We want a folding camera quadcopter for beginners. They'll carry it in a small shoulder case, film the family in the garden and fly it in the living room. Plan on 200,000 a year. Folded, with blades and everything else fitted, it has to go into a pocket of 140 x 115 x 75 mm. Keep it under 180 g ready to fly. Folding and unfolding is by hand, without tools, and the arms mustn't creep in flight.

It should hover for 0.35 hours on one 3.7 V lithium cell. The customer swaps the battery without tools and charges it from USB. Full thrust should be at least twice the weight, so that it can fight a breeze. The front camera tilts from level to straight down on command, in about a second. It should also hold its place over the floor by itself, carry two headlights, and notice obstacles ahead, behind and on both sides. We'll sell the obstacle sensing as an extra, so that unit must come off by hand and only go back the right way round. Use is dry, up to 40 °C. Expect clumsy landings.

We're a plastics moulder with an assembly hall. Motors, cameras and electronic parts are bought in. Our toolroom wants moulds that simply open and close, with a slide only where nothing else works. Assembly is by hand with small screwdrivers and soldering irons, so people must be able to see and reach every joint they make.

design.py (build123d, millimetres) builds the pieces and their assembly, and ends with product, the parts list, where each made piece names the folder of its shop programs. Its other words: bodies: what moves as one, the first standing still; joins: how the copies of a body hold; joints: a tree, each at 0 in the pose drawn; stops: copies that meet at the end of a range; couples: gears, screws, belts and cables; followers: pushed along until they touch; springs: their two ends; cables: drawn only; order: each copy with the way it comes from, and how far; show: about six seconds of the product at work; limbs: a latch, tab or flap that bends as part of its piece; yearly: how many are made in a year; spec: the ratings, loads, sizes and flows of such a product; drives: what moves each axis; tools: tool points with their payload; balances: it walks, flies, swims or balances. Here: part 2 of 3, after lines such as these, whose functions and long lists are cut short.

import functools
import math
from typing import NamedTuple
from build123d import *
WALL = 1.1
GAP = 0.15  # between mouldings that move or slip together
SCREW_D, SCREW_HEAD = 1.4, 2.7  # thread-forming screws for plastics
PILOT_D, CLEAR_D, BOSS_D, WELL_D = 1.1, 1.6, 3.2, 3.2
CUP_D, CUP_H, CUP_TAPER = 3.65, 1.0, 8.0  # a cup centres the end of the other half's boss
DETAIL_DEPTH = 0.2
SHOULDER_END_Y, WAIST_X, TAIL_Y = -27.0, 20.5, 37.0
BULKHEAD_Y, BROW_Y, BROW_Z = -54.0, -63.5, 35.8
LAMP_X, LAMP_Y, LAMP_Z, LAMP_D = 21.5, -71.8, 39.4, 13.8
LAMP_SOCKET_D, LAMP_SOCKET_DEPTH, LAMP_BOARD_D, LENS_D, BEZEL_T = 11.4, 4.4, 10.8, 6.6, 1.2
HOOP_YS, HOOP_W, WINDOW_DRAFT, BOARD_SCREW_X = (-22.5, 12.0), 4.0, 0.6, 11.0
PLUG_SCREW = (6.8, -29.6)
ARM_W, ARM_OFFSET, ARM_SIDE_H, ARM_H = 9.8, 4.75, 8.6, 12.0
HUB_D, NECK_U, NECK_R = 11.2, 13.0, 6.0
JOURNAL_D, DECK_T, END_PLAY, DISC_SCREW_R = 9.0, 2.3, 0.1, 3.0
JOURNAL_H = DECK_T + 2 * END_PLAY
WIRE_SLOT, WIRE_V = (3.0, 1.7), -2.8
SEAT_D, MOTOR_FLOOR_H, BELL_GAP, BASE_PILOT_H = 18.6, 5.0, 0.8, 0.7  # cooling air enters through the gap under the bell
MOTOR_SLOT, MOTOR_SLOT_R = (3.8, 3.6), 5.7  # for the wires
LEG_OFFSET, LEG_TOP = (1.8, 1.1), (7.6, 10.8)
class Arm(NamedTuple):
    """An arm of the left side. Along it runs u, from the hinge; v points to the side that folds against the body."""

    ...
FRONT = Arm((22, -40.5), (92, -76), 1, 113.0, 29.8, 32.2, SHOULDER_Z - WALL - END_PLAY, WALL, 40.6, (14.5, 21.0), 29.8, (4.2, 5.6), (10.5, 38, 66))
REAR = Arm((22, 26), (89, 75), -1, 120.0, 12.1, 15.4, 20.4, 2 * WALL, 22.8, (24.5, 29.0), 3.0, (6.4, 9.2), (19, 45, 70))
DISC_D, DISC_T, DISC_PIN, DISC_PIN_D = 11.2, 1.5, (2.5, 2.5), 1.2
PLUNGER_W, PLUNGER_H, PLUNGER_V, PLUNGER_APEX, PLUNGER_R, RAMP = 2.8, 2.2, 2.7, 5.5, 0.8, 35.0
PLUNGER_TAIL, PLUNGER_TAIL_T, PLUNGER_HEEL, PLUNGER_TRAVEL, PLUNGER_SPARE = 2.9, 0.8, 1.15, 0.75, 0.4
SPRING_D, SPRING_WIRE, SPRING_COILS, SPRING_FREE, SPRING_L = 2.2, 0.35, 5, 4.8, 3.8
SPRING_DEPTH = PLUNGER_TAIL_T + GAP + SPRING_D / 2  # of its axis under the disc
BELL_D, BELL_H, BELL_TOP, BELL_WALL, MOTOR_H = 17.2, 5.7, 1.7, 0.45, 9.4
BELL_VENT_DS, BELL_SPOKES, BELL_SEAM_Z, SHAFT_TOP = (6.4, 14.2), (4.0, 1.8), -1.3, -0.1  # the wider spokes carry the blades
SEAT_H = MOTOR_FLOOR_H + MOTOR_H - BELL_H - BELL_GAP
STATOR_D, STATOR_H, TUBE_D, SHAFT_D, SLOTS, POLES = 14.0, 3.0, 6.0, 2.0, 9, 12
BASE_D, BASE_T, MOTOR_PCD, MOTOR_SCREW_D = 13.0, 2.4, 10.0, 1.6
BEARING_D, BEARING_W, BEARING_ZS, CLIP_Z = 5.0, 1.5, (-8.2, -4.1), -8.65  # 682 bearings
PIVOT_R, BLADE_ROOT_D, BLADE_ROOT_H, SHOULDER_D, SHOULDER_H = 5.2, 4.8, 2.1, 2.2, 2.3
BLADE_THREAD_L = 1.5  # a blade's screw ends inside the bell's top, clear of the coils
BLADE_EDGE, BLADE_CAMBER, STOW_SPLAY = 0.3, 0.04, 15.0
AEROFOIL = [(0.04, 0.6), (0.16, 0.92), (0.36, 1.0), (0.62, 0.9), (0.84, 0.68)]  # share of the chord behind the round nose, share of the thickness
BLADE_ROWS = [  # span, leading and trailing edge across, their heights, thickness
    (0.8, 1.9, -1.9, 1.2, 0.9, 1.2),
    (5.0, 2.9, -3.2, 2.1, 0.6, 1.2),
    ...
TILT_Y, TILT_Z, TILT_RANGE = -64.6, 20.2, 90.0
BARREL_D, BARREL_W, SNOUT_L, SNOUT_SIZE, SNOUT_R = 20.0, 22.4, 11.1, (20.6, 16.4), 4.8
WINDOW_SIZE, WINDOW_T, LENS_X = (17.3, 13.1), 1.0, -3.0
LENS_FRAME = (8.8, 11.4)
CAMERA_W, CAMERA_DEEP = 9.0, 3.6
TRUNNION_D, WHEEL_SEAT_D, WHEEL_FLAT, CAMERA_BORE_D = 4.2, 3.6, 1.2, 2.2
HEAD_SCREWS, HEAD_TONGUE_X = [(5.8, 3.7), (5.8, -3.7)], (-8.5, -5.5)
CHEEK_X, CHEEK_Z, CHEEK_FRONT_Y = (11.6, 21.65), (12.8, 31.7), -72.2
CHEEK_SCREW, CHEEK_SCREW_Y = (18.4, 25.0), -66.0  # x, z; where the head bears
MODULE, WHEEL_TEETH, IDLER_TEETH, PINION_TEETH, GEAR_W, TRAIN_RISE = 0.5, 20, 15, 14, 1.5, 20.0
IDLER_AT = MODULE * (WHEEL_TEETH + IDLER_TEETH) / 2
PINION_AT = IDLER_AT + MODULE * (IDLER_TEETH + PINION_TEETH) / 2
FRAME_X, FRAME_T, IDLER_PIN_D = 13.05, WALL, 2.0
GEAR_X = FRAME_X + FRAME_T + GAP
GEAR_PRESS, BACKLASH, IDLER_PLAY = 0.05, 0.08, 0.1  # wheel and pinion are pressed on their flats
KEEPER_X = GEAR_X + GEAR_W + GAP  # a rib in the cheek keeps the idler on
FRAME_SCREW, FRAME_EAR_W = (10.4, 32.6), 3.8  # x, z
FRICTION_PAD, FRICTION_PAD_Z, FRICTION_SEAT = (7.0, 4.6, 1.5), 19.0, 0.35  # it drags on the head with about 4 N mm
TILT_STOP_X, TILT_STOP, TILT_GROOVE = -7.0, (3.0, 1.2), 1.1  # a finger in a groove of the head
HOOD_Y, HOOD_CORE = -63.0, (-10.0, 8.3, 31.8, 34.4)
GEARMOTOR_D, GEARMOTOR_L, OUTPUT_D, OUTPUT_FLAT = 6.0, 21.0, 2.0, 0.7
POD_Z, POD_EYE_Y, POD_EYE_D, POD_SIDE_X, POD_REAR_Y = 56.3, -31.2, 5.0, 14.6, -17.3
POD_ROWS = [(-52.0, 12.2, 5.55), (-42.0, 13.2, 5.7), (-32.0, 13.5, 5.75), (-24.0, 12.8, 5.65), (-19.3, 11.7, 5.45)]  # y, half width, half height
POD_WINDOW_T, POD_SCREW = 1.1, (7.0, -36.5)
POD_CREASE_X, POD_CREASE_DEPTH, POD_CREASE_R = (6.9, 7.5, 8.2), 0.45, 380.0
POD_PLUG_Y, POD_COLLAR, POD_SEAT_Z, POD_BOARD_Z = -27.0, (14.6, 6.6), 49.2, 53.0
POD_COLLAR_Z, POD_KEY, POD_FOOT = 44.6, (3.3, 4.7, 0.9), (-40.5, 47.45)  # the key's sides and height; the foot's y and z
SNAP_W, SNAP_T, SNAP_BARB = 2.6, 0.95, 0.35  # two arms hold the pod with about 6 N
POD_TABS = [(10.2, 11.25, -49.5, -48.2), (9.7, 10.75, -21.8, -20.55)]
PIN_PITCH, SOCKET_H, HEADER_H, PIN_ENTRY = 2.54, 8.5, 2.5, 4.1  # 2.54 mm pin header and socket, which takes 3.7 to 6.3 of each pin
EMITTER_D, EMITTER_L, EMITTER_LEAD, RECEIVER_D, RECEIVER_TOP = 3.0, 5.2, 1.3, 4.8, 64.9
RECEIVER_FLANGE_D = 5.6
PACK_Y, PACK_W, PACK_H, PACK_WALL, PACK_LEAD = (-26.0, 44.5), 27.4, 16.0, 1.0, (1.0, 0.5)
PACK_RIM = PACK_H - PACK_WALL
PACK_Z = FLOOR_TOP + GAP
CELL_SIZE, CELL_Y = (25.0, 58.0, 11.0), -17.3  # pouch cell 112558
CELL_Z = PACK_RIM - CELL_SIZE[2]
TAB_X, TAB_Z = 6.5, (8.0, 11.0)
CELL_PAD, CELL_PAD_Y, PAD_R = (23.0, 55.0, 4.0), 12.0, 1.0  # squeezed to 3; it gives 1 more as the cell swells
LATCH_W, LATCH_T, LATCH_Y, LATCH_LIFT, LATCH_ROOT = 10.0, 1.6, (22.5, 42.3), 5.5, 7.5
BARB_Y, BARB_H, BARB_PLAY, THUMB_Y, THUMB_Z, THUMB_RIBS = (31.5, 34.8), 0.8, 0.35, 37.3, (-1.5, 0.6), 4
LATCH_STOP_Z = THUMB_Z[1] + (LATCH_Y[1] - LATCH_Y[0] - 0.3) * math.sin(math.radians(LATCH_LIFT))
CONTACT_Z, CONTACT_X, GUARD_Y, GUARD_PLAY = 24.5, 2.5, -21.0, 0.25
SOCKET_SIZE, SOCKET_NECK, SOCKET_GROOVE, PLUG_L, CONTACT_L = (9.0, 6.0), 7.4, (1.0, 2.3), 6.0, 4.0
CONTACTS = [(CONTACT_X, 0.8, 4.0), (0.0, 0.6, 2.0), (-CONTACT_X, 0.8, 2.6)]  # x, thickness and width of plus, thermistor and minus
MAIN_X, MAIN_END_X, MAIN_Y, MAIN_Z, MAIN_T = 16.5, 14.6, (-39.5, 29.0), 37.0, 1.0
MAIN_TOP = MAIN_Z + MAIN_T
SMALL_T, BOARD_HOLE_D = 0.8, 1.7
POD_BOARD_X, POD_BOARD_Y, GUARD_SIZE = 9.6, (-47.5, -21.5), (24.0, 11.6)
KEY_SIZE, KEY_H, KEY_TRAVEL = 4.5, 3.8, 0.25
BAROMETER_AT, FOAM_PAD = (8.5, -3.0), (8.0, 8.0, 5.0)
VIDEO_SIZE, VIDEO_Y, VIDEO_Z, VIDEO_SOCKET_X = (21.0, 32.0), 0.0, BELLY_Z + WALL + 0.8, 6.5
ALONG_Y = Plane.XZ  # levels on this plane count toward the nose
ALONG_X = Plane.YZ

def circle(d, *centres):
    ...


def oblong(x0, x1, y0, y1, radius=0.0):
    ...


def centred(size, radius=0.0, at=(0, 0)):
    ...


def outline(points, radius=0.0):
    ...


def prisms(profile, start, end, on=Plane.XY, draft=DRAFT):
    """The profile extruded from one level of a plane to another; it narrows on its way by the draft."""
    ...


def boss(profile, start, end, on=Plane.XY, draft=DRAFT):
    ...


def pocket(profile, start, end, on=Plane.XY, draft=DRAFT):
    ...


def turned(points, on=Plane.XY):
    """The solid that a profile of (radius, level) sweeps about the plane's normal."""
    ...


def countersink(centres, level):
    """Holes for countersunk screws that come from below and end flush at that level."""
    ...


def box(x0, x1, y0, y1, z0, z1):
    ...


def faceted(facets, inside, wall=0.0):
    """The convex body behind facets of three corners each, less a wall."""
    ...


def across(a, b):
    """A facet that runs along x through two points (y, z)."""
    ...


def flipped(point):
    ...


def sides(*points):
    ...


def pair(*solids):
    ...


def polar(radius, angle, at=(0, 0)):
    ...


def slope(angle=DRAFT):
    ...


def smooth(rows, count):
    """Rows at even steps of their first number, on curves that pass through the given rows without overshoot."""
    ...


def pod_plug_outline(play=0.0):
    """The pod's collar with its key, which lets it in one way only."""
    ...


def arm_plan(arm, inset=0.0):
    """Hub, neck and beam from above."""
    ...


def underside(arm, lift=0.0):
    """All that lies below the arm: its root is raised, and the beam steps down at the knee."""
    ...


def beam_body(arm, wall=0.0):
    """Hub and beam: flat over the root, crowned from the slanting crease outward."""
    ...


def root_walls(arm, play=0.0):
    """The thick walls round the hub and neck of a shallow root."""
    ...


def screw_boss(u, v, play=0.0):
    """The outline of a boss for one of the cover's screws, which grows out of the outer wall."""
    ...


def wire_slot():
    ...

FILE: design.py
def arm_part(arm):
    """An inverted channel from the hub and its journal to the motor's seat."""
    z, seat, r = arm.bottom, (arm.length, -ARM_OFFSET), SEAT_D / 2
    floor, on_seat = z + MOTOR_FLOOR_H, Plane((*seat, 0))
    discs, pilot = sides((DISC_SCREW_R, 0)), BASE_D / 2 + 0.1
    with BuildPart() as room:
        add(beam_body(arm, WALL))
        add(turned([(0, floor - WALL), (r - 0.1, floor - WALL), (r + 0.9, z + ARM_SIDE_H - 1), (r + 2.2, z + ARM_H + 2), (0, z + ARM_H + 2)], on_seat), mode=Mode.SUBTRACT)
        boss(circle(SEAT_D - 2 * WALL, seat), z - 1, floor - WALL, draft=0.8)
        # Bosses for the cover's screws and the disc's
        for u, v, face in arm.screws:
            pocket(screw_boss(u, v), z + ARM_H + 1, face + WALL, draft=0.8)
        pocket(circle(HUB_D + 1) - oblong(-WIRE_SLOT[0] / 2 - 0.1, HUB_D, -HUB_D, WIRE_V + WIRE_SLOT[1] / 2 + 0.2), arm.root_top, arm.root_top - 2.5)
        for wall in root_walls(arm):
            add(wall, mode=Mode.SUBTRACT)
    with BuildPart() as part:
        add(beam_body(arm))
        boss(circle(SEAT_D, seat), z, z + SEAT_H, draft=0.8)
        cup = [(0, floor), (pilot, floor), (pilot + 0.15, floor + BASE_PILOT_H), (r - 1.3, floor + BASE_PILOT_H), (r - 1.2, z + SEAT_H), (r - 0.1, z + SEAT_H)]
        add(turned([*cup, (r + 1.1, z + ARM_H + 2), (0, z + ARM_H + 2)], on_seat), mode=Mode.SUBTRACT)
        add(room.part, mode=Mode.SUBTRACT)
        add(underside(arm), mode=Mode.SUBTRACT)
        # Journal with a lead-in
        top, j = arm.root_top + JOURNAL_H, JOURNAL_D / 2
        add(turned([(0, arm.root_top), (j, arm.root_top), (j, top - 0.3), (j - 0.3, top), (0, top)]))
        pocket(wire_slot(), arm.root_bottom, top, draft=0.6)
        pocket(circle(PILOT_D, *discs), top, top - 4.1, draft=0)
        boss(circle(DISC_PIN_D, *sides(DISC_PIN)), top, top + 1, draft=6)
        # Channel for the detent's plunger and spring
        # The spring is laid in slack; the plunger squeezes it and drops its heel into the hub, which holds both until the disc is on
        back, guide, bed = PLUNGER_V - SPRING_L, PLUNGER_W / 2 + 0.1, top - SPRING_DEPTH - SPRING_D / 2 - 0.1
        pocket(oblong(-guide, guide, back, PLUNGER_V), top, top - PLUNGER_TAIL_T - 0.2, draft=0)
        pocket(oblong(-SPRING_D / 2 - 0.1, SPRING_D / 2 + 0.1, back, PLUNGER_V), top, bed, draft=0)
        pocket(oblong(-guide, guide, PLUNGER_V - PLUNGER_TRAVEL - 0.2, JOURNAL_D), top, arm.root_top, draft=0)
        pocket(oblong(-guide, guide, PLUNGER_V - PLUNGER_TRAVEL - 0.2, PLUNGER_V + PLUNGER_HEEL + PLUNGER_SPARE), arm.root_top, bed, draft=0)
        for u, v, face in arm.screws:
            pocket(circle(PILOT_D, (u, v)), z, face + 5.2, draft=0)
        # Motor floor: three screws, room for the shaft's end and a slot for the wires
        pocket(circle(MOTOR_SCREW_D + 0.2, *(polar(MOTOR_PCD / 2, a, seat) for a in (0, 120, 240))), floor, floor - WALL, draft=0)
        pocket(circle(BEARING_D, seat), floor, floor - WALL, draft=0)
        pocket(centred(MOTOR_SLOT, 0.8, (seat[0] - MOTOR_SLOT_R, seat[1])), floor + BASE_PILOT_H, floor - WALL, draft=0)
    return part.part


def leg_section(size, at, z):
    w, h = size[0] / 2, size[1] / 2
    corners = [(-w, -0.62 * h), (-0.45 * w, -h), (0.45 * w, -h), (w, -0.62 * h), (w, 0.62 * h), (0.45 * w, h), (-0.45 * w, h), (-w, 0.62 * h)]
    return outline([(at[0] + u, at[1] + v) for u, v in corners], 0.25 * w).face().moved(Pos(0, 0, z))


def cover_part(arm):
    """Closes the channel from below and carries the hollow leg or foot."""
    z, inset = arm.bottom, WALL + 0.2
    seat, tip = (arm.length, -ARM_OFFSET), arm.bottom - arm.leg
    at, less = (seat[0] + LEG_OFFSET[0], seat[1] + LEG_OFFSET[1]), lambda size: (size[0] - 2, size[1] - 2)
    with BuildPart() as part:
        boss(arm_plan(arm, inset), z, z + 8, draft=0)
        boss(circle(SEAT_D - 2 * inset, seat), z, z + 8, draft=0)
        add(underside(arm, WALL), mode=Mode.INTERSECT)
        add(underside(arm), mode=Mode.SUBTRACT)
        for wall in root_walls(arm, 0.2):
            add(wall, mode=Mode.SUBTRACT)
        # A ring carries the landing straight into the motor's floor; it is open for the wires and the leg's screw
        with BuildSketch(mode=Mode.PRIVATE) as ring:
            add(circle(SEAT_D - 2 * inset, seat))
            add(circle(SEAT_D - 2 * inset - 2, seat), mode=Mode.SUBTRACT)
            add(centred((6, 4.6), at=(seat[0] - 7, seat[1] + 0.4)), mode=Mode.SUBTRACT)
            for u, v, _ in arm.screws[len(arm.screws_at):]:
                add(screw_boss(u, v, 0.2), mode=Mode.SUBTRACT)
        boss(ring.sketch, z + WALL, z + MOTOR_FLOOR_H - WALL, draft=0.6)
        loft([leg_section(LEG_TOP, at, z), leg_section(arm.leg_tip, at, tip)], ruled=True)
        chamfer(part.faces().sort_by(Axis.Z)[0].edges(), 0.4)
        loft([leg_section(less(LEG_TOP), at, z + WALL), leg_section(less(arm.leg_tip), at, tip + WALL)], ruled=True, mode=Mode.SUBTRACT)
        for u, v, face in arm.screws:
            countersink([(u, v)], face)
    return part.part


@functools.cache
def handed(build, arm, side):
    """The piece for the left (1) or right (-1) side."""
    with BuildPart() as part:
        add(build(arm))
        if arm.turn * side < 0:
            mirror(about=Plane.XZ, mode=Mode.REPLACE)
    return part.part


def make_front_left_arm():
    return handed(arm_part, FRONT, 1)


def make_front_right_arm():
    return handed(arm_part, FRONT, -1)


def make_rear_left_arm():
    return handed(arm_part, REAR, 1)


def make_rear_right_arm():
    return handed(arm_part, REAR, -1)


def make_front_left_cover():
    return handed(cover_part, FRONT, 1)


def make_front_right_cover():
    return handed(cover_part, FRONT, -1)


def make_rear_left_cover():
    return handed(cover_part, REAR, 1)


def make_rear_right_cover():
    return handed(cover_part, REAR, -1)


def make_hinge_disc():
    """Retains an arm and shuts its detent in; two pins locate it, and the wires are laid into its open slot."""
    with BuildPart() as disc:
        boss(circle(DISC_D), 0, DISC_T, draft=0)
        chamfer(disc.edges().sort_by(Axis.Z)[-1], 0.7)
        pocket(oblong(-WIRE_SLOT[0] / 2, WIRE_SLOT[0] / 2, -DISC_D, WIRE_V + WIRE_SLOT[1] / 2, 0.7), 0, DISC_T, draft=0)
        pocket(circle(DISC_PIN_D + 0.1, *sides(DISC_PIN)), 0, DISC_T, draft=0)
        pocket(circle(CLEAR_D, *sides((DISC_SCREW_R, 0))), 0, DISC_T, draft=0)
    return disc.part


def make_detent_plunger():
    """Its nose points along y, and its tail lies over the spring and keeps it from cocking; the origin is the spring's seat."""
    half, apex, top = PLUNGER_W / 2, PLUNGER_APEX - PLUNGER_V, SPRING_DEPTH - 0.1
    with BuildPart() as plunger:
        with BuildSketch(Plane.XY.offset(top - PLUNGER_H)) as plan:
            Polygon((-half, 0), (half, 0), (half, apex - half * slope(RAMP)), (0, apex), (-half, apex - half * slope(RAMP)), align=None)
            fillet(plan.vertices().sort_by(Axis.Y)[-1], PLUNGER_R)
        extrude(amount=PLUNGER_H)
        chamfer(plunger.edges().group_by(Axis.Z)[-1].filter_by(lambda e: e.center().Y > apex - half), 0.4)
        boss(oblong(-half, half, -PLUNGER_TAIL, 0), top, top - PLUNGER_TAIL_T, draft=0)
        boss(oblong(-half, half, 0, PLUNGER_HEEL), top - PLUNGER_H, -SPRING_D / 2, draft=0)
    return plunger.part


def make_detent_spring():
    with BuildPart() as spring:
        Cylinder(SPRING_D / 2, SPRING_L, align=(Align.CENTER, Align.CENTER, Align.MIN))
        Hole(SPRING_D / 2 - SPRING_WIRE)
    return spring.part


# ---------------------------------------------------------------- blades; the origin is the foot of the pivot


def blade_stations(hand):
    """Span, then leading edge, middle and trailing edge of the mean line as (across, height), and thickness."""
    rows = smooth(BLADE_ROWS, 14)
    return [(s, (hand * lead, z0), (hand * (lead + trail) / 2, (z0 + z1) / 2 + BLADE_CAMBER * (lead - trail)), (hand * trail, z1), t) for s, lead, trail, z0, z1, t in rows]


def blade_part(hand):
    sections = []
    for s, lead, middle, trail, thickness in blade_stations(hand):
        nose, chord, camber = Vector(s, *lead), Vector(s, *trail) - Vector(s, *lead), middle[1] - (lead[1] + trail[1]) / 2
        heights = [*((along, share * thickness) for along, share in AEROFOIL), (1, BLADE_EDGE)]
        top, under = ([nose + chord * along + Vector(0, 0, 4 * camber * along * (1 - along) + side * h / 2) for along, h in heights] for side in (1, -1))
        points = [*top[::-1], nose, *under]
        sections.append(Wire([Edge.make_spline(points, parameters=list(range(len(points)))), Edge.make_line(points[-1], points[0])]))
    with BuildPart() as blade:
        add(Solid.make_loft(sections))
        boss(circle(BLADE_ROOT_D), 0, BLADE_ROOT_H, draft=0)
        pocket(circle(SHOULDER_D + 0.2), 0, BLADE_ROOT_H + 1, draft=0)
    return blade.part


def make_clockwise_blade():
    return blade_part(-1)


def make_counter_clockwise_blade():
    return blade_part(1)


# ---------------------------------------------------------------- camera; the head's origin lies on the tilt axis


def barrel_body(wall=0.0):
    r, half, lean = BARREL_D / 2 - wall, BARREL_W / 2 - wall, BARREL_D * slope()
    drum = turned([(0, -half - 1), (r - 1.7, -half - 1), (r, -half + 0.7), (r, half - 0.7), (r - 1.7, half + 1), (0, half + 1)], ALONG_X)
    plan = outline([(half, 0), (half - lean, BARREL_D), (lean - half, BARREL_D), (-half, 0), (lean - half, -BARREL_D), (half - lean, -BARREL_D)])
    return drum.intersect(*prisms(plan, -BARREL_D, BARREL_D, draft=0)).solid()


def trunnions():
    """The right one is hollow for the camera's lead; the left one carries the wheel."""
    r, half, collar = TRUNNION_D / 2, BARREL_W / 2 - WALL, CHEEK_X[0] - 0.05
    root = lambda k: [(0, k * half), (r + 1, k * half), (r + 1, k * collar), (r, k * collar)]
    seat, end = WHEEL_SEAT_D / 2, GEAR_X + GEAR_W
    left = turned([*root(1), (r, GEAR_X), (seat, GEAR_X), (seat, end - 0.3), (seat - 0.3, end), (0, end)], ALONG_X)
    return left.cut(box(GEAR_X, end + 1, WHEEL_FLAT, 5, -5, 5)), turned([*root(-1), (r, -FRAME_X), (0, -FRAME_X)], ALONG_X)


def make_head_front():
    face, (left, right) = SNOUT_L - WINDOW_T, trunnions()
    with BuildPart() as head:
        add(barrel_body())
        boss(centred(SNOUT_SIZE, SNOUT_R), 0, SNOUT_L, ALONG_Y, 3)
        add(barrel_body(WALL), mode=Mode.SUBTRACT)
        pocket(centred((SNOUT_SIZE[0] - 2 * WALL, SNOUT_SIZE[1] - 2 * WALL), SNOUT_R - WALL), 0, face - WALL, ALONG_Y, 3)
        add(right)
        split(bisect_by=ALONG_Y, keep=Keep.TOP)
        add(left)
        pocket(circle(CAMERA_BORE_D), -FRAME_X, -BARREL_W / 2 + 2, ALONG_X, 0)
        pocket(centred((WINDOW_SIZE[0] + 0.15, WINDOW_SIZE[1] + 0.15), 3.4), SNOUT_L, face, ALONG_Y, 0)
        pocket(centred(LENS_FRAME, 1.5, (LENS_X, 0)), face, face - DETAIL_DEPTH / 2, ALONG_Y, 0)
        pocket(centred((8.2, 8.2), 1.2, (LENS_X, 0)), face, face - WALL, ALONG_Y, 0)
        # Ribs that centre the camera, and screw bosses
        near = CAMERA_W / 2 + 0.1
        for rib in (oblong(-0.6, 0.6, near, near + 2.5), oblong(-0.6, 0.6, -near, -near - 2.5), oblong(-near - 1.6, -near, -0.6, 0.6), oblong(near, near + 1.1, -1.2, 1.2)):
            boss(rib.moved(Pos(LENS_X, 0)), face - WALL, face - WALL - 1.5, ALONG_Y, 0)
        boss(circle(BOSS_D + 0.1, *HEAD_SCREWS), face - 0.5, 0, ALONG_Y, 0.7)
        pocket(circle(PILOT_D, *HEAD_SCREWS), 0, face - 2.5, ALONG_Y, 0)
    return head.part


def collar_notch():
    return prisms(circle(TRUNNION_D + 2.1), BARREL_W / 2 - WALL - 0.3, BARREL_W / 2 + 1, ALONG_X, 0)[0]


def make_head_back():
    with BuildPart() as head:
        add(barrel_body())
        add(barrel_body(WALL), mode=Mode.SUBTRACT)
        # Screw wells, and a post that backs the camera
        add([w.intersect(barrel_body(WALL / 2)).solid() for w in prisms(circle(WELL_D + 2.4, *HEAD_SCREWS), -BARREL_D / 2, 0, ALONG_Y, 0.7)])
        add(trunnions()[1])
        split(bisect_by=ALONG_Y, keep=Keep.BOTTOM)
        # Two cups and two tongues locate it on the front, so that the halves of the trunnion line up
        boss(circle(WELL_D + 2.1, *HEAD_SCREWS), 0, CUP_H, ALONG_Y)
        pocket(circle(BOSS_D + 0.25, *HEAD_SCREWS), CUP_H, 0, ALONG_Y, CUP_TAPER)
        inside = BARREL_D / 2 - WALL
        for k in (1, -1):
            add(barrel_body(WALL / 2).intersect(*prisms(oblong(*HEAD_TONGUE_X, k * (inside - 1.2), k * BARREL_D), -BARREL_D / 2, 0, ALONG_Y, 0.7)).solid())
            boss(oblong(HEAD_TONGUE_X[0] + 0.2, HEAD_TONGUE_X[1] - 0.2, k * (inside - 1.05), k * (inside - 0.05)), 0, CUP_H, ALONG_Y, 4)
        post = prisms(centred((1.5, 4), 0.4, (LENS_X, 3.2)), -BARREL_D / 2, SNOUT_L - WINDOW_T - WALL - CAMERA_DEEP - 0.2, ALONG_Y, 0.7)
        add(barrel_body(WALL / 2).intersect(*post).solid())
        pocket(circle(WELL_D, *HEAD_SCREWS), -BARREL_D / 2, -WALL, ALONG_Y, 0.7)
        pocket(circle(CLEAR_D, *HEAD_SCREWS), -WALL, 0, ALONG_Y, 0)
        pocket(circle(CAMERA_BORE_D), -FRAME_X, -BARREL_W / 2 + 2, ALONG_X, 0)
        add(collar_notch(), mode=Mode.SUBTRACT)
        # A groove over a quarter turn; its ends meet the finger on the bulkhead
        r, half = BARREL_D / 2, TILT_STOP[0] / 2 + 0.3
        band = lambda inner, outer: turned([(inner, -BARREL_W / 2), (outer, -BARREL_W / 2), (outer, 0), (inner, 0)], ALONG_X)
        backing = prisms(oblong(-BARREL_W / 2 + WALL / 2, TILT_STOP_X + half + 1, -r, TILT_STOP[1] + WALL), -r, 0, ALONG_Y, 0.7)
        add(band(r - TILT_GROOVE - WALL, r - WALL / 2).intersect(*backing).solid())
        plan = outline([(TILT_STOP_X + side * (half + y * slope()), y) for side, y in ((1, 0), (1, r + 1), (-1, r + 1), (-1, 0))])
        groove = prisms(plan, -r - 1, TILT_STOP[1], draft=0)
        add(band(r - TILT_GROOVE, r + 0.5).intersect(*groove).solid(), mode=Mode.SUBTRACT)
    return head.part


def make_camera_window():
    with BuildPart() as window:
        boss(centred(WINDOW_SIZE, 3.3), 0, WINDOW_T)
    return window.part


def cheek_body(wall=0.0):
    """The left cheek: round in front, falling toward the nose."""
    (x0, x1), (z0, z1), front, rear = CHEEK_X, CHEEK_Z, CHEEK_FRONT_Y + wall, BULKHEAD_Y + wall
    with BuildPart() as cheek:
        with BuildSketch(Plane.YZ) as profile:
            Polygon((front, z0 + 0.35 + wall), (rear, z0 + wall), (rear, z1 - wall), (-61 + 0.3 * wall, z1 - 0.2 - wall), (front, 25.6 - 0.6 * wall), align=None)
            fillet(profile.vertices().filter_by(lambda v: v.X < BULKHEAD_Y - 1), 6 - wall)
        extrude(amount=x1 + 1)
        lean = 20 * slope(0.7)
        plan = [(x0 + wall, BULKHEAD_Y + 2), (x1 - wall, BULKHEAD_Y + 2), (x1 - wall - lean, BULKHEAD_Y - 20), (x0 + wall + lean, BULKHEAD_Y - 20)]
        add(prisms(outline(plan), 0, 40, draft=0), mode=Mode.INTERSECT)
        fillet(cheek.faces().sort_by(Axis.X)[-1].edges().filter_by(lambda e: e.center().Y < rear - 0.1), 2.6 - wall)
    return cheek.solid()


def hood_outline(wall=0.0):
    low, high = TILT_Z + BARREL_D / 2 + 0.4 + wall, BROW_Z - 0.2 - wall
    return outline([(-14 + wall, low), (14 - wall, low), (14 - wall, CHEEK_Z[1] - 0.3 * wall + 0.3), (10.6 - 0.4 * wall, high), (0.4 * wall - 10.6, high), (wall - 14, CHEEK_Z[1] - 0.3 * wall + 0.3)])


def trunnion_slot():
    """Takes the trunnions from behind."""
    r = TRUNNION_D / 2 + 0.1
    with BuildPart() as slot:
        with BuildSketch(Plane.YZ):
            with Locations((TILT_Y, TILT_Z)):
                Circle(r)
            Polygon((TILT_Y, TILT_Z - r), (BULKHEAD_Y + 1, TILT_Z - r - 0.2), (BULKHEAD_Y + 1, TILT_Z + r + 0.2), (TILT_Y, TILT_Z + r), align=None)
        extrude(amount=FRAME_X + 0.5, both=True)
    return slot.solid()


def make_camera_cradle():
    screws = sides(CHEEK_SCREW)
    with BuildPart() as cradle:
        add(pair(cheek_body()))
        boss(hood_outline(), -BULKHEAD_Y, -HOOD_Y, ALONG_Y)
        add(pair(cheek_body(WALL)), mode=Mode.SUBTRACT)
        pocket(oblong(*HOOD_CORE, 0.5), -BULKHEAD_Y, -HOOD_Y - WALL, ALONG_Y)
        # Hole for the tilt frame's screw, and the idler's keeper
        pocket(circle(PILOT_D, FRAME_SCREW), -BULKHEAD_Y, -HOOD_Y - 2, ALONG_Y, 0)
        add(cheek_body(WALL / 2).intersect(*prisms(oblong(KEEPER_X, KEEPER_X + 1.3, CHEEK_Z[0], TILT_Z + 1.2), -CHEEK_FRONT_Y, 0.2 - BULKHEAD_Y, ALONG_Y, 0.55)).solid())
        # Sunk screws in the cheeks
        add(pair(cheek_body(WALL / 2).intersect(*prisms(circle(4.8, CHEEK_SCREW), 73, -CHEEK_SCREW_Y - WALL, ALONG_Y, 0.7)).solid()))
        pocket(circle(3.0, *screws), 73, -CHEEK_SCREW_Y, ALONG_Y, 0.7)
        pocket(circle(CLEAR_D, *screws), -CHEEK_SCREW_Y, -CHEEK_SCREW_Y - WALL, ALONG_Y, 0)
        add(trunnion_slot(), mode=Mode.SUBTRACT)
    return cradle.part


def make_tilt_frame():
    """Keeps the three gears at their distances, and its ear takes the motor's reaction into the cradle; x runs aft from the tilt axis, z outward."""
    r0, r1, motor = TRUNNION_D / 2 + 1.4, GEARMOTOR_D / 2 + WALL, polar(PINION_AT, TRAIN_RISE)
    back, screw, hole = BULKHEAD_Y - TILT_Y, FRAME_SCREW[1] - TILT_Z, FRAME_SCREW[0] - FRAME_X
    top = screw + FRAME_EAR_W / 2
    with BuildPart() as frame:
        with BuildSketch():
            Circle(r0)
            with Locations(motor):
                Circle(r1)
            Rectangle(PINION_AT, 2 * r0, rotation=TRAIN_RISE, align=(Align.MIN, Align.CENTER))
            Polygon((back, motor[1]), (motor[0] + 2, motor[1]), (back + 2.5, top), (back, top), align=None)
        extrude(amount=FRAME_T)
        boss(circle(2 * r1, motor), 0, -8, draft=0.7)
        pocket(circle(GEARMOTOR_D + 0.2, motor), -8, 0, draft=0.55)
        boss(circle(IDLER_PIN_D, polar(IDLER_AT, TRAIN_RISE)), FRAME_T, FRAME_T + GEAR_W + 0.9, draft=0)
        chamfer(frame.edges().sort_by(Axis.Z)[-1], 0.3)
        pocket(circle(TRUNNION_D + 0.2), 0, FRAME_T, draft=0)
        pocket(circle(OUTPUT_D + 0.8, motor), 0, FRAME_T, draft=0)
        # The ear's slot is open the way the mould draws
        boss(oblong(back, back + 1.2, top - FRAME_EAR_W, top), 0, hole - FRAME_EAR_W / 2 + 0.1, draft=0.55)
        pocket(oblong(screw - CLEAR_D / 2, screw + CLEAR_D / 2, hole - FRAME_EAR_W, hole + CLEAR_D / 2, 0.75), back - 0.1, back + 1.3, ALONG_X, 0)
    return frame.part


def make_friction_pad():
    """Self-adhesive foam on the bulkhead; it takes up the play of the trunnions and holds the head against that of the gears."""
    with BuildPart() as pad:
        boss(centred(FRICTION_PAD[:2], PAD_R), 0, FRICTION_PAD[2], draft=0)
    return pad.part


def flatted(d, flat):
    """A shaft's section with its flat toward +x."""
    with BuildSketch(mode=Mode.PRIVATE) as section:
        Circle(d / 2)
        with Locations((flat + d / 2, 0)):
            Rectangle(d, d, mode=Mode.SUBTRACT)
    return section.sketch


def gear_part(teeth, first, bore):
    """A 20 degree involute spur gear with its first tooth at that angle."""
    pitch = MODULE * teeth / 2
    base, tip, root = pitch * math.cos(math.radians(20)), pitch + MODULE, pitch - 1.25 * MODULE
    involute = lambda r: math.tan(math.acos(base / r)) - math.acos(base / r)
    half = lambda r: math.degrees((math.pi * MODULE - BACKLASH) / 4 / pitch + involute(pitch) - involute(max(r, base)))
    with BuildPart() as gear:
        with BuildSketch():
            with BuildLine():
                for k in range(teeth):
                    a = first + 360 * k / teeth
                    flanks = [[polar(r, a + way * half(r)) for r in (root, base, (base + tip) / 2, tip)] for way in (-1, 1)]
                    for flank in flanks:
                        Line(*flank[:2])
                        ThreePointArc(*flank[1:])
                    Line(flanks[0][3], flanks[1][3])
                    Line(flanks[1][0], polar(root, a + 360 / teeth - half(root)))
            make_face()
            add(bore, mode=Mode.SUBTRACT)
        extrude(amount=GEAR_W)
    return gear.part


def make_tilt_wheel():
    return gear_part(WHEEL_TEETH, TRAIN_RISE, flatted(WHEEL_SEAT_D - GEAR_PRESS, WHEEL_FLAT - GEAR_PRESS / 2))


def make_tilt_idler():
    return gear_part(IDLER_TEETH, TRAIN_RISE, circle(IDLER_PIN_D + IDLER_PLAY))


def make_tilt_pinion():
    return gear_part(PINION_TEETH, TRAIN_RISE + 180 / PINION_TEETH, flatted(OUTPUT_D - GEAR_PRESS, OUTPUT_FLAT - GEAR_PRESS / 2))


# ---------------------------------------------------------------- avoidance pod


@functools.cache
def pod_body(side, wall=0.0):
    """The cap (1) or the base (-1): a flat top with round sides, which reaches 1 past the seam."""
    sections = []
    for y, w, h in smooth(POD_ROWS, 8):
        flat, foot = w - h + 0.3, POD_Z - side * (1 + wall)
        r, edge, top = h - 0.3 - wall, w - wall, POD_Z + side * (h - wall)
        lean = 0.03 * (1 + wall)
        points = [(edge + lean, y, foot), (edge - 0.01, y, POD_Z + side * 0.3), (edge - 0.08, y, top - side * 0.45 * r), (flat + 0.55 * r, y, top - side * 0.55), (flat, y, top)]
        other = [flipped(p) for p in points[::-1]]
        sections.append(Wire([Edge.make_line(*points[:2]), Edge.make_bezier(*points[1:]), Edge.make_line(points[4], other[0]),
                              Edge.make_bezier(*other[:4]), Edge.make_line(*other[3:]), Edge.make_line(other[4], points[0])]))
    front, rear = POD_ROWS[0][0] + (wall and POD_WINDOW_T + 0.2), POD_ROWS[-1][0]
    ends = [across((front, POD_Z), (front + 0.1, POD_Z + side * 6)), across((rear - 0.05, POD_Z), (rear - 0.5, POD_Z + side * 6))]
    return Solid.make_loft(sections).intersect(faceted(ends, (0, POD_EYE_Y, POD_Z), wall)).solid()


def pod_window_outline(play=0.0):
    _, w, h = POD_ROWS[0]
    return centred((2 * (w - 1.05 + play), 2 * (h - 1.05 + play)), h - 1.2 + play)


def pod_recess(side):
    """The window's seat, a little deeper at the seam."""
    front, seat = POD_ROWS[0][0], POD_ROWS[0][0] + POD_WINDOW_T + 0.2
    floor = faceted([across((seat + 0.05, POD_Z), (seat, POD_Z + side * 4.6))], (0, front, POD_Z))
    return floor.intersect(*prisms(pod_window_outline(0.05).moved(Pos(0, POD_Z)), 1 - front, -seat - 1, ALONG_Y, 0)).solid()


def pod_half(side):
    """What cap and base share: the shell, the window's recess and the halves of the emitters' collars."""
    front, rear, bore = POD_ROWS[0][0], POD_ROWS[-1][0], EMITTER_D + 0.1
    with BuildPart() as half:
        add(pod_body(side))
        boss(circle(POD_EYE_D, (POD_EYE_Y, POD_Z)), -POD_SIDE_X, POD_SIDE_X, ALONG_X, 0)
        boss(circle(POD_EYE_D, (0, POD_Z)), -rear + 1, -POD_REAR_Y, ALONG_Y, 0)
        add(pod_body(side, WALL), mode=Mode.SUBTRACT)
        split(bisect_by=Plane.XY.offset(POD_Z), keep=Keep.TOP if side > 0 else Keep.BOTTOM)
        add(pod_recess(side), mode=Mode.SUBTRACT)
        pocket(circle(bore, (POD_EYE_Y, POD_Z)), -POD_SIDE_X, POD_SIDE_X, ALONG_X, 0)
        pocket(circle(bore, (0, POD_Z)), -front, -POD_REAR_Y, ALONG_Y, 0)
    return half.part

def make_pod_cap():
    top = POD_Z + POD_ROWS[2][2]
    with BuildPart() as cap:
        add(pod_half(1))
        # A crease along each side of the top runs out at both ends; the wall is thickened under it
        inner, deepest, outer = POD_CREASE_X
        add(pair(*prisms(oblong(inner - 0.4, outer + 0.2, POD_EYE_Y - 15, POD_EYE_Y + 9), top - 0.7, top - WALL - POD_CREASE_DEPTH, draft=10)))
        rim = POD_CREASE_R - 2 * POD_CREASE_DEPTH
        axis = Plane((0, POD_EYE_Y, top - POD_CREASE_DEPTH + POD_CREASE_R), x_dir=(0, 0, 1), z_dir=(1, 0, 0))
        add(pair(turned([(rim, 2 * inner - deepest), (POD_CREASE_R, deepest), (rim, 2 * outer - deepest)], axis)), mode=Mode.SUBTRACT)
        # The receiver stands in a tube that seats on the board and shields it from the emitters; its tapered end clears the header's joints. Screw bosses
        seat, r = POD_BOARD_Z + SMALL_T, RECEIVER_FLANGE_D / 2 + GAP
        add(turned([(0, seat), (r + 0.5, seat), (r + 0.9, seat + 1.2), (r + 0.97, top - 0.6), (0, top - 0.6)], Plane((0, POD_EYE_Y, 0))))
        pocket(circle(2 * r, (0, POD_EYE_Y)), seat, POD_Z + 1.6, draft=0.6)
        pocket(circle(RECEIVER_D + 0.25, (0, POD_EYE_Y)), POD_Z, top + 1, draft=0.6)
        boss(circle(BOSS_D + 0.2, *sides(POD_SCREW)), top - 0.7, seat)
        pocket(circle(PILOT_D, *sides(POD_SCREW)), POD_BOARD_Z, top - 2, draft=0)
    return cap.part


def snap_windows():
    """Open the floor over the barbs, so that the mould can form their upper faces."""
    x, z, reach = POD_COLLAR[0] / 2, POD_COLLAR_Z + 0.25, SNAP_BARB + 0.1
    side = [(x - 0.07, POD_BOARD_Z), (x, z), (x + reach, z - reach), (x + 1.1, z - reach), (x + 1.2, POD_BOARD_Z)]
    return pair(*prisms(outline(side), -POD_PLUG_Y - SNAP_W / 2 - 0.1, -POD_PLUG_Y + SNAP_W / 2 + 0.1, ALONG_Y, 0))


def make_pod_base():
    bottom, at, (w, h) = POD_Z - POD_ROWS[2][2], (0, POD_PLUG_Y), POD_COLLAR
    root, tip, barb = bottom + 0.15, POD_COLLAR_Z - 1.4, w / 2 + 0.1 + SNAP_BARB
    with BuildPart() as base:
        add(pod_half(-1))
        # Neck, and a keyed collar that plugs into the roof; its ends are snap arms
        boss(centred((w + 5, h + 3), 2.5, at), bottom + 0.7, POD_SEAT_Z)
        boss(pod_plug_outline(), POD_SEAT_Z, POD_COLLAR_Z, draft=0.55)
        pocket(centred((w + 2.8, h - 2.1), at=at), POD_COLLAR_Z, root, draft=0.55)
        add(pair(*prisms(oblong(w / 2 - SNAP_T - 0.05, barb + 0.07, at[1] - SNAP_W / 2, at[1] + SNAP_W / 2), root, tip, draft=0.6)))
        add(snap_windows(), mode=Mode.SUBTRACT)
        lead_in = [(w / 2 - 0.1, tip), (barb + 0.1, tip), (barb + 0.1, tip + 1.2)]
        add(pair(*prisms(outline(lead_in), -at[1] - SNAP_W, -at[1] + SNAP_W, ALONG_Y, 0)), mode=Mode.SUBTRACT)
        pocket(centred((4 * PIN_PITCH + 0.4, PIN_PITCH + 0.4), at=at), root, bottom + 2, draft=0)
        # A foot under the nose bears on the roof, and four tabs locate the cap
        boss(centred((6, 1.2), 0.4, (0, POD_FOOT[0])), bottom + 0.6, POD_FOOT[1])
        for x0, x1, y0, y1 in POD_TABS:
            ys = (y0 - 1, y1 + 0.1) if y0 < POD_EYE_Y else (y0 - 0.1, y1 + 1)
            add(pair(pod_body(-1, WALL / 2).intersect(*prisms(oblong(x0 - 0.1, x1 + 2, *ys), bottom, POD_Z, draft=0.7)).solid()))
            add(pair(*prisms(oblong(x0, x1, y0, y1), POD_Z, POD_Z + CUP_H, draft=5)))
        # Screw wells
        boss(circle(WELL_D + 1.8, *sides(POD_SCREW)), bottom + 0.6, POD_BOARD_Z)
        pocket(circle(WELL_D - 0.2, *sides(POD_SCREW)), bottom - 1, POD_BOARD_Z - WALL)
        pocket(circle(CLEAR_D, *sides(POD_SCREW)), bottom, POD_BOARD_Z, draft=0)
    return base.part


def make_pod_window():
    """Passes infrared; z points forward."""
    with BuildPart() as window:
        boss(pod_window_outline(), 0, POD_WINDOW_T)
        boss(circle(POD_EYE_D), POD_WINDOW_T, POD_WINDOW_T + 1.5, draft=3)
        pocket(circle(EMITTER_D - 0.2), 0, 1.4, draft=3)
    return window.part


# ---------------------------------------------------------------- battery; z = 0 is the underside of the tray


def socket_notch(width=SOCKET_SIZE[0], depth=SOCKET_GROOVE[0]):
    """The room in the tray's nose for the socket's flange, or for its neck."""
    low, lean = CONTACT_Z - PACK_Z - SOCKET_SIZE[1] / 2 - 0.1, 0.1
    plan = oblong(-width / 2 - 0.1 - lean, width / 2 + 0.1 + lean, PACK_Y[0] - 1, PACK_Y[0] + depth + 0.05 + lean)
    return prisms(plan, PACK_RIM, low, draft=0.55)[0]


def pack_lead_in(z, way):
    """Chamfers the nose at that face."""
    y, (long, deep) = PACK_Y[0], PACK_LEAD
    pocket(outline([(y - long, z), (y + long, z), (y - long, z + 2 * way * deep)]), -PACK_W, PACK_W, ALONG_X, 0)


def make_battery_tray():
    (y0, y1), half, top, w = PACK_Y, PACK_W / 2, PACK_RIM, PACK_WALL
    lean, tongue = top * slope(0.7), LATCH_W / 2
    with BuildPart() as tray:
        boss(oblong(-half - lean, half + lean, y0, y1, 1.6), top, 0, draft=0.7)
        pocket(oblong(w - half - lean, half + lean - w, y0 + w, y1 - w, 0.6), top, w, draft=0.7)
        pack_lead_in(0, 1)
        # Latch: a tongue with a barb, rooted in a thick strip from wall to wall; its ribbed pad still stands proud when it lets go
        (root, tip), (toe, catch), (pad, back) = LATCH_Y, BARB_Y, THUMB_Z
        boss(outline([(root - LATCH_ROOT, w), (root, w), (root, LATCH_T), (root - LATCH_ROOT + 1, LATCH_T)]), 0.5 - half, half - 0.5, ALONG_X, 0)
        pocket(oblong(-tongue - 1, tongue + 1, root, tip + 1), 0, w, draft=0)
        under = [(root, 0), (toe, 0), (catch - 0.5, -GAP - BARB_H), (catch, -GAP - BARB_H), (catch, 0), (THUMB_Y, 0), (THUMB_Y, pad), (tip, pad)]
        over = [(tip, back), (THUMB_Y + 2, back), (THUMB_Y, LATCH_T - 0.2), (catch, LATCH_T), (root, LATCH_T)]
        boss(outline(under + over), -tongue, tongue, ALONG_X, 0)
        for k in range(THUMB_RIBS):
            y = tip - (tip - THUMB_Y - 1) * k / (THUMB_RIBS - 1)
            boss(oblong(-tongue, tongue, y - 1, y), pad, pad - 0.4, draft=5)
        # A wall between cell and board takes the cell in a crash; the tabs pass through its notches
        for x0, x1, high in ((-TAB_X + 2.3, TAB_X - 2.3, top - 3), (-half + 0.5, half - 0.5, TAB_Z[0] - 0.3)):
            boss(oblong(x0, x1, CELL_Y - 1.2, CELL_Y), w, high, draft=0.55)
        # A fork in the socket's grooves takes the force of plugging; the protection board floats in its slots
        boss(oblong(-SOCKET_SIZE[0] / 2 - 1.5, SOCKET_SIZE[0] / 2 + 1.5, y0 + 0.5, y0 + SOCKET_GROOVE[1] - 0.02), w, CONTACT_Z - PACK_Z + SOCKET_SIZE[1] / 2, draft=0.55)
        add([socket_notch(), socket_notch(SOCKET_NECK, SOCKET_GROOVE[1] + 0.5)], mode=Mode.SUBTRACT)
        for side in (1, -1):
            for ys in ((GUARD_Y - GUARD_PLAY - 1.1, GUARD_Y - GUARD_PLAY), (GUARD_Y + SMALL_T + GUARD_PLAY, CELL_Y - 0.5)):
                boss(oblong(side * (GUARD_SIZE[0] / 2 - 0.8), side * (half - 0.4), *ys), w, TAB_Z[0] - 0.5, draft=0.7)
    return tray.part


def make_battery_lid():
    (y0, y1), top = PACK_Y, PACK_RIM
    half, sw = PACK_W / 2 + top * slope(0.7), SOCKET_SIZE[0] / 2
    with BuildPart() as lid:
        boss(oblong(-half, half, y0, y1, 1.6), top, PACK_H)
        pack_lead_in(PACK_H, -1)
        # A tab closes the socket's notch and three lips locate the lid
        boss(oblong(-sw - 0.1, sw + 0.1, y0 + 0.05, y0 + 1.1), top, CONTACT_Z - PACK_Z + SOCKET_SIZE[1] / 2 + 0.1, draft=0.7)
        for side in (1, -1):
            boss(oblong(side * (half - 2.1), side * (half - 1.1), y0 + 1.3, CELL_Y - 0.5), top, top - 1)
        boss(oblong(-10, 10, y1 - 2.2, y1 - 1.05), top, top - 1)
        # A wall behind the cell stops the latch before it reaches the pouch
        boss(oblong(-8, 8, LATCH_Y[1] - 0.9, LATCH_Y[1] + 0.3), top, LATCH_STOP_Z, draft=0.55)
    return lid.part


def cell_pad_corners():
    """A horseshoe that leaves the latch free."""
    (x, y), slot, end = (CELL_PAD[0] / 2, CELL_PAD[1] / 2), LATCH_W / 2 + 1.5, LATCH_Y[0] - LATCH_ROOT - CELL_PAD_Y
    return [(-x, -y), (x, -y), (x, y), (slot, y), (slot, end), (-slot, end), (-slot, y), (-x, y)]


def make_cell_pad():
    """Foam tape that alone carries the cell, presses it against the lid and leaves it room to swell."""
    with BuildPart() as pad:
        boss(outline(cell_pad_corners(), PAD_R), 0, CELL_PAD[2], draft=0)
    return pad.part


def make_barometer_foam():
    with BuildPart() as pad:
        boss(centred(FOAM_PAD[:2], PAD_R), 0, FOAM_PAD[2], draft=0)
    return pad.part


# ---------------------------------------------------------------- bare boards

MAIN_EDGE = [(MAIN_END_X, MAIN_Y[0]), (MAIN_END_X, SHOULDER_END_Y - 1), (MAIN_X, SHOULDER_END_Y + 1.5), (MAIN_X, 15), (MAIN_END_X, 17.5), (MAIN_END_X, MAIN_Y[1])]
MAIN_OUTLINE = [*MAIN_EDGE, *map(flipped, MAIN_EDGE[::-1])]
MAIN_HOLES = sides(*((BOARD_SCREW_X, y) for y in HOOP_YS))


def make_main_board():
    with BuildPart() as board:
        boss(outline(MAIN_OUTLINE, 1), 0, MAIN_T, draft=0)
        pocket(circle(BOARD_HOLE_D, *MAIN_HOLES), 0, MAIN_T, draft=0)
    return board.part


def make_pod_board():
    with BuildPart() as board:
        boss(oblong(-POD_BOARD_X, POD_BOARD_X, *POD_BOARD_Y, 2), 0, SMALL_T, draft=0)
        pocket(circle(BOARD_HOLE_D, *sides(POD_SCREW)), 0, SMALL_T, draft=0)
    return board.part


def make_headlight_board():
    with BuildPart() as board:
        boss(circle(LAMP_BOARD_D), 0, SMALL_T, draft=0)
    return board.part


def make_protection_board():
    with BuildPart() as board:
        boss(centred(GUARD_SIZE, 0.6), 0, SMALL_T, draft=0)
    return board.part


# ---------------------------------------------------------------- bought parts


def cross_recess(top, width):
    for size in ((width, 0.4), (0.4, width)):
        pocket(centred(size), top, top - 0.45, draft=0)


def make_pan_screw(length, d=SCREW_D, head=SCREW_HEAD, high=1.16):
    with BuildPart() as screw:
        add(turned([(0, -length), (d / 2 - 0.3, -length), (d / 2, 0.5 - length), (d / 2, 0), (head / 2, 0), (head / 2, 0.55 * high), (0.35 * head, high), (0, high)]))
        cross_recess(high, 0.55 * head)
    return screw.part


def make_sunk_screw(length=4):
    r = SCREW_D / 2
    with BuildPart() as screw:
        add(turned([(0, -length), (r - 0.3, -length), (r, 0.5 - length), (r, r - SCREW_HEAD / 2), (SCREW_HEAD / 2, 0), (0, 0)]))
        cross_recess(0, 1.3)
    return screw.part


def make_blade_screw():
    """M1.6 with a plain shoulder; the origin is where the shoulder bears on the bell."""
    r, top = MOTOR_SCREW_D / 2, SHOULDER_H + 0.8
    with BuildPart() as screw:
        add(turned([(0, -BLADE_THREAD_L), (r, -BLADE_THREAD_L), (r, 0), (SHOULDER_D / 2, 0), (SHOULDER_D / 2, SHOULDER_H), (1.9, SHOULDER_H), (1.9, top - 0.45), (1.2, top), (0, top)]))
        cross_recess(top, 1.9)
    return screw.part


def make_motor_base():
    foot, (lower, upper) = -MOTOR_H, BEARING_ZS
    with BuildPart() as base:
        boss(circle(BASE_D), foot, foot + BASE_T, draft=0)
        boss(circle(TUBE_D), foot, upper + BEARING_W, draft=0)
        pocket(circle(BEARING_D), foot, lower + BEARING_W, draft=0)
        pocket(circle(BEARING_D), upper, 0, draft=0)
        pocket(circle(BEARING_D - 0.8), foot, 0, draft=0)
        pocket(circle(MOTOR_SCREW_D, *(polar(MOTOR_PCD / 2, a) for a in (0, 120, 240))), foot, foot + BASE_T, draft=0)
        pocket(oblong(-BASE_D, -3.9, -1.8, 1.8), foot, foot + BASE_T, draft=0)
    return base.part


def make_motor_stator():
    with BuildPart() as stator:
        with BuildSketch(Plane.XY.offset(-BELL_H)):
            Circle(STATOR_D / 2)
            Circle(STATOR_D / 2 - 0.6, mode=Mode.SUBTRACT)
            with PolarLocations(STATOR_D / 2, SLOTS, 180 / SLOTS):
                Rectangle(2, 1, mode=Mode.SUBTRACT)
            with PolarLocations(5, SLOTS):
                Rectangle(3.2, 1.1)
            Circle(TUBE_D / 2 + 0.7)
            Circle(TUBE_D / 2, mode=Mode.SUBTRACT)
        extrude(amount=STATOR_H)
    return stator.part


def make_motor_winding():
    """Nine coils and the ring of their links."""
    low = -BELL_H - 0.8
    with BuildPart() as winding:
        with BuildSketch(Plane.YZ.offset(3.8), mode=Mode.PRIVATE) as turn:
            with Locations((0, STATOR_H / 2 - BELL_H)):
                RectangleRounded(2.6, STATOR_H + 1.6, 0.9)
                Rectangle(1.1, STATOR_H, mode=Mode.SUBTRACT)
        coil = extrude(turn.sketch, amount=2.4, mode=Mode.PRIVATE)
        with PolarLocations(0, SLOTS):
            add(coil)
        add(turned([(4.2, low - 0.3), (6.1, low - 0.3), (6.1, low + 0.2), (4.2, low + 0.2)]))
    return winding.part


def make_motor_bell():
    r, hub = BELL_D / 2, BEARING_ZS[1] + BEARING_W
    seam = [(r, BELL_SEAM_Z + 0.1), (r - 0.1, BELL_SEAM_Z), (r, BELL_SEAM_Z - 0.1)]
    section = [(SHAFT_D / 2, 0), (r - 0.3, 0), (r, -0.3), *seam, (r, -BELL_H), (r - BELL_WALL, -BELL_H), (r - BELL_WALL, -BELL_TOP), (1.4, -BELL_TOP), (1.4, hub), (SHAFT_D / 2, hub)]
    with BuildPart() as bell:
        add(turned(section))
        # Four windows let the cooling air out over the coils
        with BuildSketch() as vents:
            Circle(BELL_VENT_DS[1] / 2)
            Circle(BELL_VENT_DS[0] / 2, mode=Mode.SUBTRACT)
            Rectangle(BELL_D, BELL_SPOKES[0], mode=Mode.SUBTRACT)
            Rectangle(BELL_SPOKES[1], BELL_D, mode=Mode.SUBTRACT)
            fillet(vents.vertices(), 0.6)
        extrude(amount=-BELL_TOP, mode=Mode.SUBTRACT)
        pocket(circle(MOTOR_SCREW_D, (PIVOT_R, 0), (-PIVOT_R, 0)), 0, -BELL_TOP, draft=0)
    return bell.part


def make_motor_magnets():
    with BuildPart() as magnets:
        with BuildSketch(Plane.XY.offset(-BELL_H)):
            Circle(BELL_D / 2 - BELL_WALL)
            Circle(STATOR_D / 2 + 0.2, mode=Mode.SUBTRACT)
            with PolarLocations(STATOR_D / 2 + 0.2, POLES):
                Rectangle(1.4, 0.6, mode=Mode.SUBTRACT)
        extrude(amount=STATOR_H)
    return magnets.part


def make_motor_shaft():
    r, end = SHAFT_D / 2, 0.2 - MOTOR_H
    with BuildPart() as shaft:
        add(turned([(0, SHAFT_TOP), (r, SHAFT_TOP), (r, CLIP_Z + 0.45), (0.75, CLIP_Z + 0.45), (0.75, CLIP_Z), (r, CLIP_Z), (r, end + 0.2), (r - 0.2, end), (0, end)]))
    return shaft.part


def make_motor_clip():
    with BuildPart() as clip:
        boss(circle(3.2), CLIP_Z, CLIP_Z + 0.4, draft=0)
        pocket(circle(1.5), CLIP_Z, 0, draft=0)
        pocket(oblong(0, 2, -0.6, 0.6), CLIP_Z, 0, draft=0)
    return clip.part


def make_ring(bore, outside):
    with BuildPart() as ring:
        Cylinder(outside / 2, BEARING_W, align=(Align.CENTER, Align.CENTER, Align.MIN))
        Hole(bore / 2)
    return ring.part


def make_gearmotor():
    """The origin is the middle of its front face."""
    r = GEARMOTOR_D / 2
    with BuildPart() as motor:
        add(turned([(0, -GEARMOTOR_L), (r - 0.3, -GEARMOTOR_L), (r, 0.3 - GEARMOTOR_L), (r, 0), (OUTPUT_D / 2 + 0.03, 0), (OUTPUT_D / 2 + 0.03, -3), (0, -3)]))
    return motor.part


def make_gearmotor_shaft():
    with BuildPart() as shaft:
        boss(circle(OUTPUT_D), -3, GEAR_X - FRAME_X, draft=0)
        boss(flatted(OUTPUT_D, OUTPUT_FLAT), GEAR_X - FRAME_X, GEAR_X - FRAME_X + GEAR_W, draft=0)
    return shaft.part


def make_camera_module(width, deep, lens, reach):
    """Looks along z from the front of its lens holder."""
    with BuildPart() as camera:
        boss(centred((width, width)), -deep, 0, draft=0)
        add(turned([(0, 0), (lens / 2, 0), (lens / 2, reach), (lens / 2 - 0.7, reach), (1.2, reach - 0.6), (0, reach - 0.3)]))
    return camera.part


def make_video_module():
    with BuildPart() as module:
        boss(centred(VIDEO_SIZE, 1), 0, SMALL_T, draft=0)
        boss(centred((14, 15), 0.5, (0, 6)), SMALL_T, SMALL_T + 1.5, draft=0)
        boss(centred((7, 7), at=(0, -7)), SMALL_T, SMALL_T + 0.9, draft=0)
        for x in (-VIDEO_SOCKET_X, 0, VIDEO_SOCKET_X):
            boss(centred((5, 3), at=(x, 1.5 - VIDEO_SIZE[1] / 2)), SMALL_T, SMALL_T + 1.8, draft=0)
    return module.part


def make_emitter():
    """A 3 mm LED that looks along x; its leads bend down to the board, and the origin is the back of its flange."""
    r, drop = EMITTER_D / 2, POD_BOARD_Z + SMALL_T - POD_Z
    with BuildPart() as emitter:
        add(turned([(0, 0), (1.9, 0), (1.9, 1), (r, 1), (r, EMITTER_L - r), (0, EMITTER_L - r)], ALONG_X))
        with Locations((EMITTER_L - r, 0, 0)):
            Sphere(r - 0.01)
        for y in (PIN_PITCH / 2, -PIN_PITCH / 2):
            add([box(-EMITTER_LEAD, 0.2, y - 0.25, y + 0.25, -0.25, 0.25), box(-EMITTER_LEAD - 0.25, 0.25 - EMITTER_LEAD, y - 0.25, y + 0.25, drop, 0.25)])
    return emitter.part


def make_receiver():
    """A 38 kHz receiver in a 5 mm dome, on its spacer; the origin is on the board."""
    r, flange, top = RECEIVER_D / 2, RECEIVER_FLANGE_D / 2, RECEIVER_TOP - POD_BOARD_Z - SMALL_T
    with BuildPart() as receiver:
        add(turned([(0, 0), (2.2, 0), (2.2, 2.5), (flange, 2.5), (flange, 3.5), (r, 3.5), (r, top - r), (0, top - r)]))
        with Locations((0, 0, top - r)):
            Sphere(r - 0.01)
    return receiver.part


def header_pins(size):
    return [centred((size, size), at=(PIN_PITCH * (k - 1.5), 0)) for k in range(4)]


def make_pod_header():
    """Hangs under the pod's board."""
    with BuildPart() as header:
        boss(centred((4 * PIN_PITCH, PIN_PITCH)), -HEADER_H, 0, draft=0)
        for pin in header_pins(0.64):
            boss(pin, -HEADER_H, MAIN_TOP + SOCKET_H - PIN_ENTRY - POD_BOARD_Z, draft=0)
    return header.part


def make_pod_socket():
    with BuildPart() as socket:
        boss(centred((4 * PIN_PITCH + 0.4, PIN_PITCH)), 0, SOCKET_H, draft=0)
        for pin in header_pins(0.62):
            pocket(pin, 2.5, SOCKET_H, draft=0)
    return socket.part


def make_key_body():
    with BuildPart() as key:
        boss(centred((KEY_SIZE, KEY_SIZE)), 0, KEY_H - 1, draft=0)
        pocket(circle(2.5), KEY_H - 1, 1 - KEY_TRAVEL, draft=0)
    return key.part


def make_key_plunger():
    with BuildPart() as plunger:
        boss(circle(2.4), 1, KEY_H, draft=0)
    return plunger.part


def make_cell():
    """Its two tabs reach forward to the protection board."""
    (w, length, h), tab = CELL_SIZE, GUARD_Y + SMALL_T
    with BuildPart() as cell:
        boss(centred((w, h), 2, (0, CELL_Z + h / 2)), -CELL_Y, -CELL_Y - length, ALONG_Y, 0)
        add(pair(box(TAB_X - 2, TAB_X + 2, tab, CELL_Y + 0.5, TAB_Z[0], TAB_Z[0] + 0.2), box(TAB_X - 2, TAB_X + 2, tab, tab + 0.2, *TAB_Z)))
    return cell.part


def make_battery_socket():
    """A groove in each side holds it in the tray; the origin is the middle of its mouth."""
    with BuildPart() as socket:
        boss(centred(SOCKET_SIZE, 0.4), 0, PACK_Y[0] - GUARD_Y, ALONG_Y, 0)
        add(pair(box(SOCKET_NECK / 2, SOCKET_SIZE[0], *SOCKET_GROOVE, -SOCKET_SIZE[1], SOCKET_SIZE[1])), mode=Mode.SUBTRACT)
        for x, thick, width in CONTACTS:
            pocket(centred((thick, width + 0.6), at=(x, 0)), 0, -CONTACT_L - 0.3, ALONG_Y, 0)
            pocket(centred((thick + 0.8, width + 1.4), at=(x, 0)), 0, -0.7, ALONG_Y, 30)
    return socket.part


def make_battery_plug():
    """Three blades in a block with screw ears; the origin is the socket's."""
    x, y = PLUG_SCREW[0], PLUG_SCREW[1] - PACK_Y[0]
    with BuildPart() as plug:
        boss(centred(SOCKET_SIZE, 0.4), 0.2, PLUG_L, ALONG_Y, 0)
        boss(centred((2 * x + 3.6, 3.6), 1.2, (0, y)), 1.8, 3, draft=0)
        pocket(circle(CLEAR_D, *sides((x, y))), 1.8, 3, draft=0)
        for across_x, thick, width in CONTACTS:
            boss(centred((thick, width), at=(across_x, 0)), 0.2, 0.5 - CONTACT_L, ALONG_Y, 0)
            boss(centred((thick, width), at=(across_x, 0)), 0.5 - CONTACT_L, -CONTACT_L, ALONG_Y, 20)
    return plug.part


# ---------------------------------------------------------------- places


class Corner(NamedTuple):
    """One arm with its rotor, as it stands."""

    name: str
    arm: Arm
    side: int
    spin: int  # 1 is counter-clockwise from above
    angle: float
    swings: tuple = (0, 0)

    @property
    def hand(self):
        return self.arm.turn * self.side

    @property
    def place(self):
        return Location((self.side * self.arm.hinge[0], self.arm.hinge[1], 0), (0, 0, 90 + self.side * (self.arm.heading - 90)))

    def at(self, u, v, z):
        return self.place * Pos(u, self.hand * v, z)

    @property
    def motor(self):
        return self.at(self.arm.length, -ARM_OFFSET, self.arm.bottom + MOTOR_FLOOR_H + MOTOR_H)

    @property
    def rotor(self):
        return Location(self.motor.position, (0, 0, self.angle))

    @property
    def disc(self):
        return self.at(0, 0, self.arm.root_top + JOURNAL_H) * Rot(0, 0, 90 - 90 * self.hand)

    @property
    def plunger(self):
        return self.disc * Pos(0, PLUNGER_V, -SPRING_DEPTH)

    @property
    def pivots(self):
        return [self.rotor * Rot(0, 0, 180 * k) * Pos(PIVOT_R, 0, 0) for k in (0, 1)]

    @property
    def blades(self):
        return [pivot * Location((0, 0, 0.05), (0, 0, swing)) for pivot, swing in zip(self.pivots, self.swings)]


CORNERS = [Corner("front left", FRONT, 1, -1, 70), Corner("front right", FRONT, -1, 1, 112, (-4, 7)), Corner("rear left", REAR, 1, 1, 126), Corner("rear right", REAR, -1, -1, 64)]
UP, DOWN, FORE, AFT, LEFT, RIGHT = [0, 0, 1], [0, 0, -1], [0, -1, 0], [0, 1, 0], [1, 0, 0], [-1, 0, 0]
FROM_BELOW, FACING_FORE, FACING_AFT = Rot(180, 0, 0), Rot(90, 0, 0), Rot(-90, 0, 0)
HEAD = Pos(0, TILT_Y, TILT_Z)
CAMERA_SEAT = SNOUT_L - WINDOW_T - WALL
LAMPS = [Pos(x, LAMP_Y, z) * FACING_FORE for x, z in sides((LAMP_X, LAMP_Z))]
PACK = Pos(0, 0, PACK_Z)
EMITTERS = [(0, POD_ROWS[0][0] + POD_WINDOW_T - 0.4 + EMITTER_L, -90), (POD_SIDE_X - 0.2 - EMITTER_L, POD_EYE_Y, 0), (0, POD_REAR_Y - 0.1 - EMITTER_L, 90), (0.2 + EMITTER_L - POD_SIDE_X, POD_EYE_Y, 180)]


def emitter_holes(emitter):
    x, y, angle = emitter
    return [polar(PIN_PITCH / 2, angle + way, polar(-EMITTER_LEAD, angle, (x, y))) for way in (90, -90)]
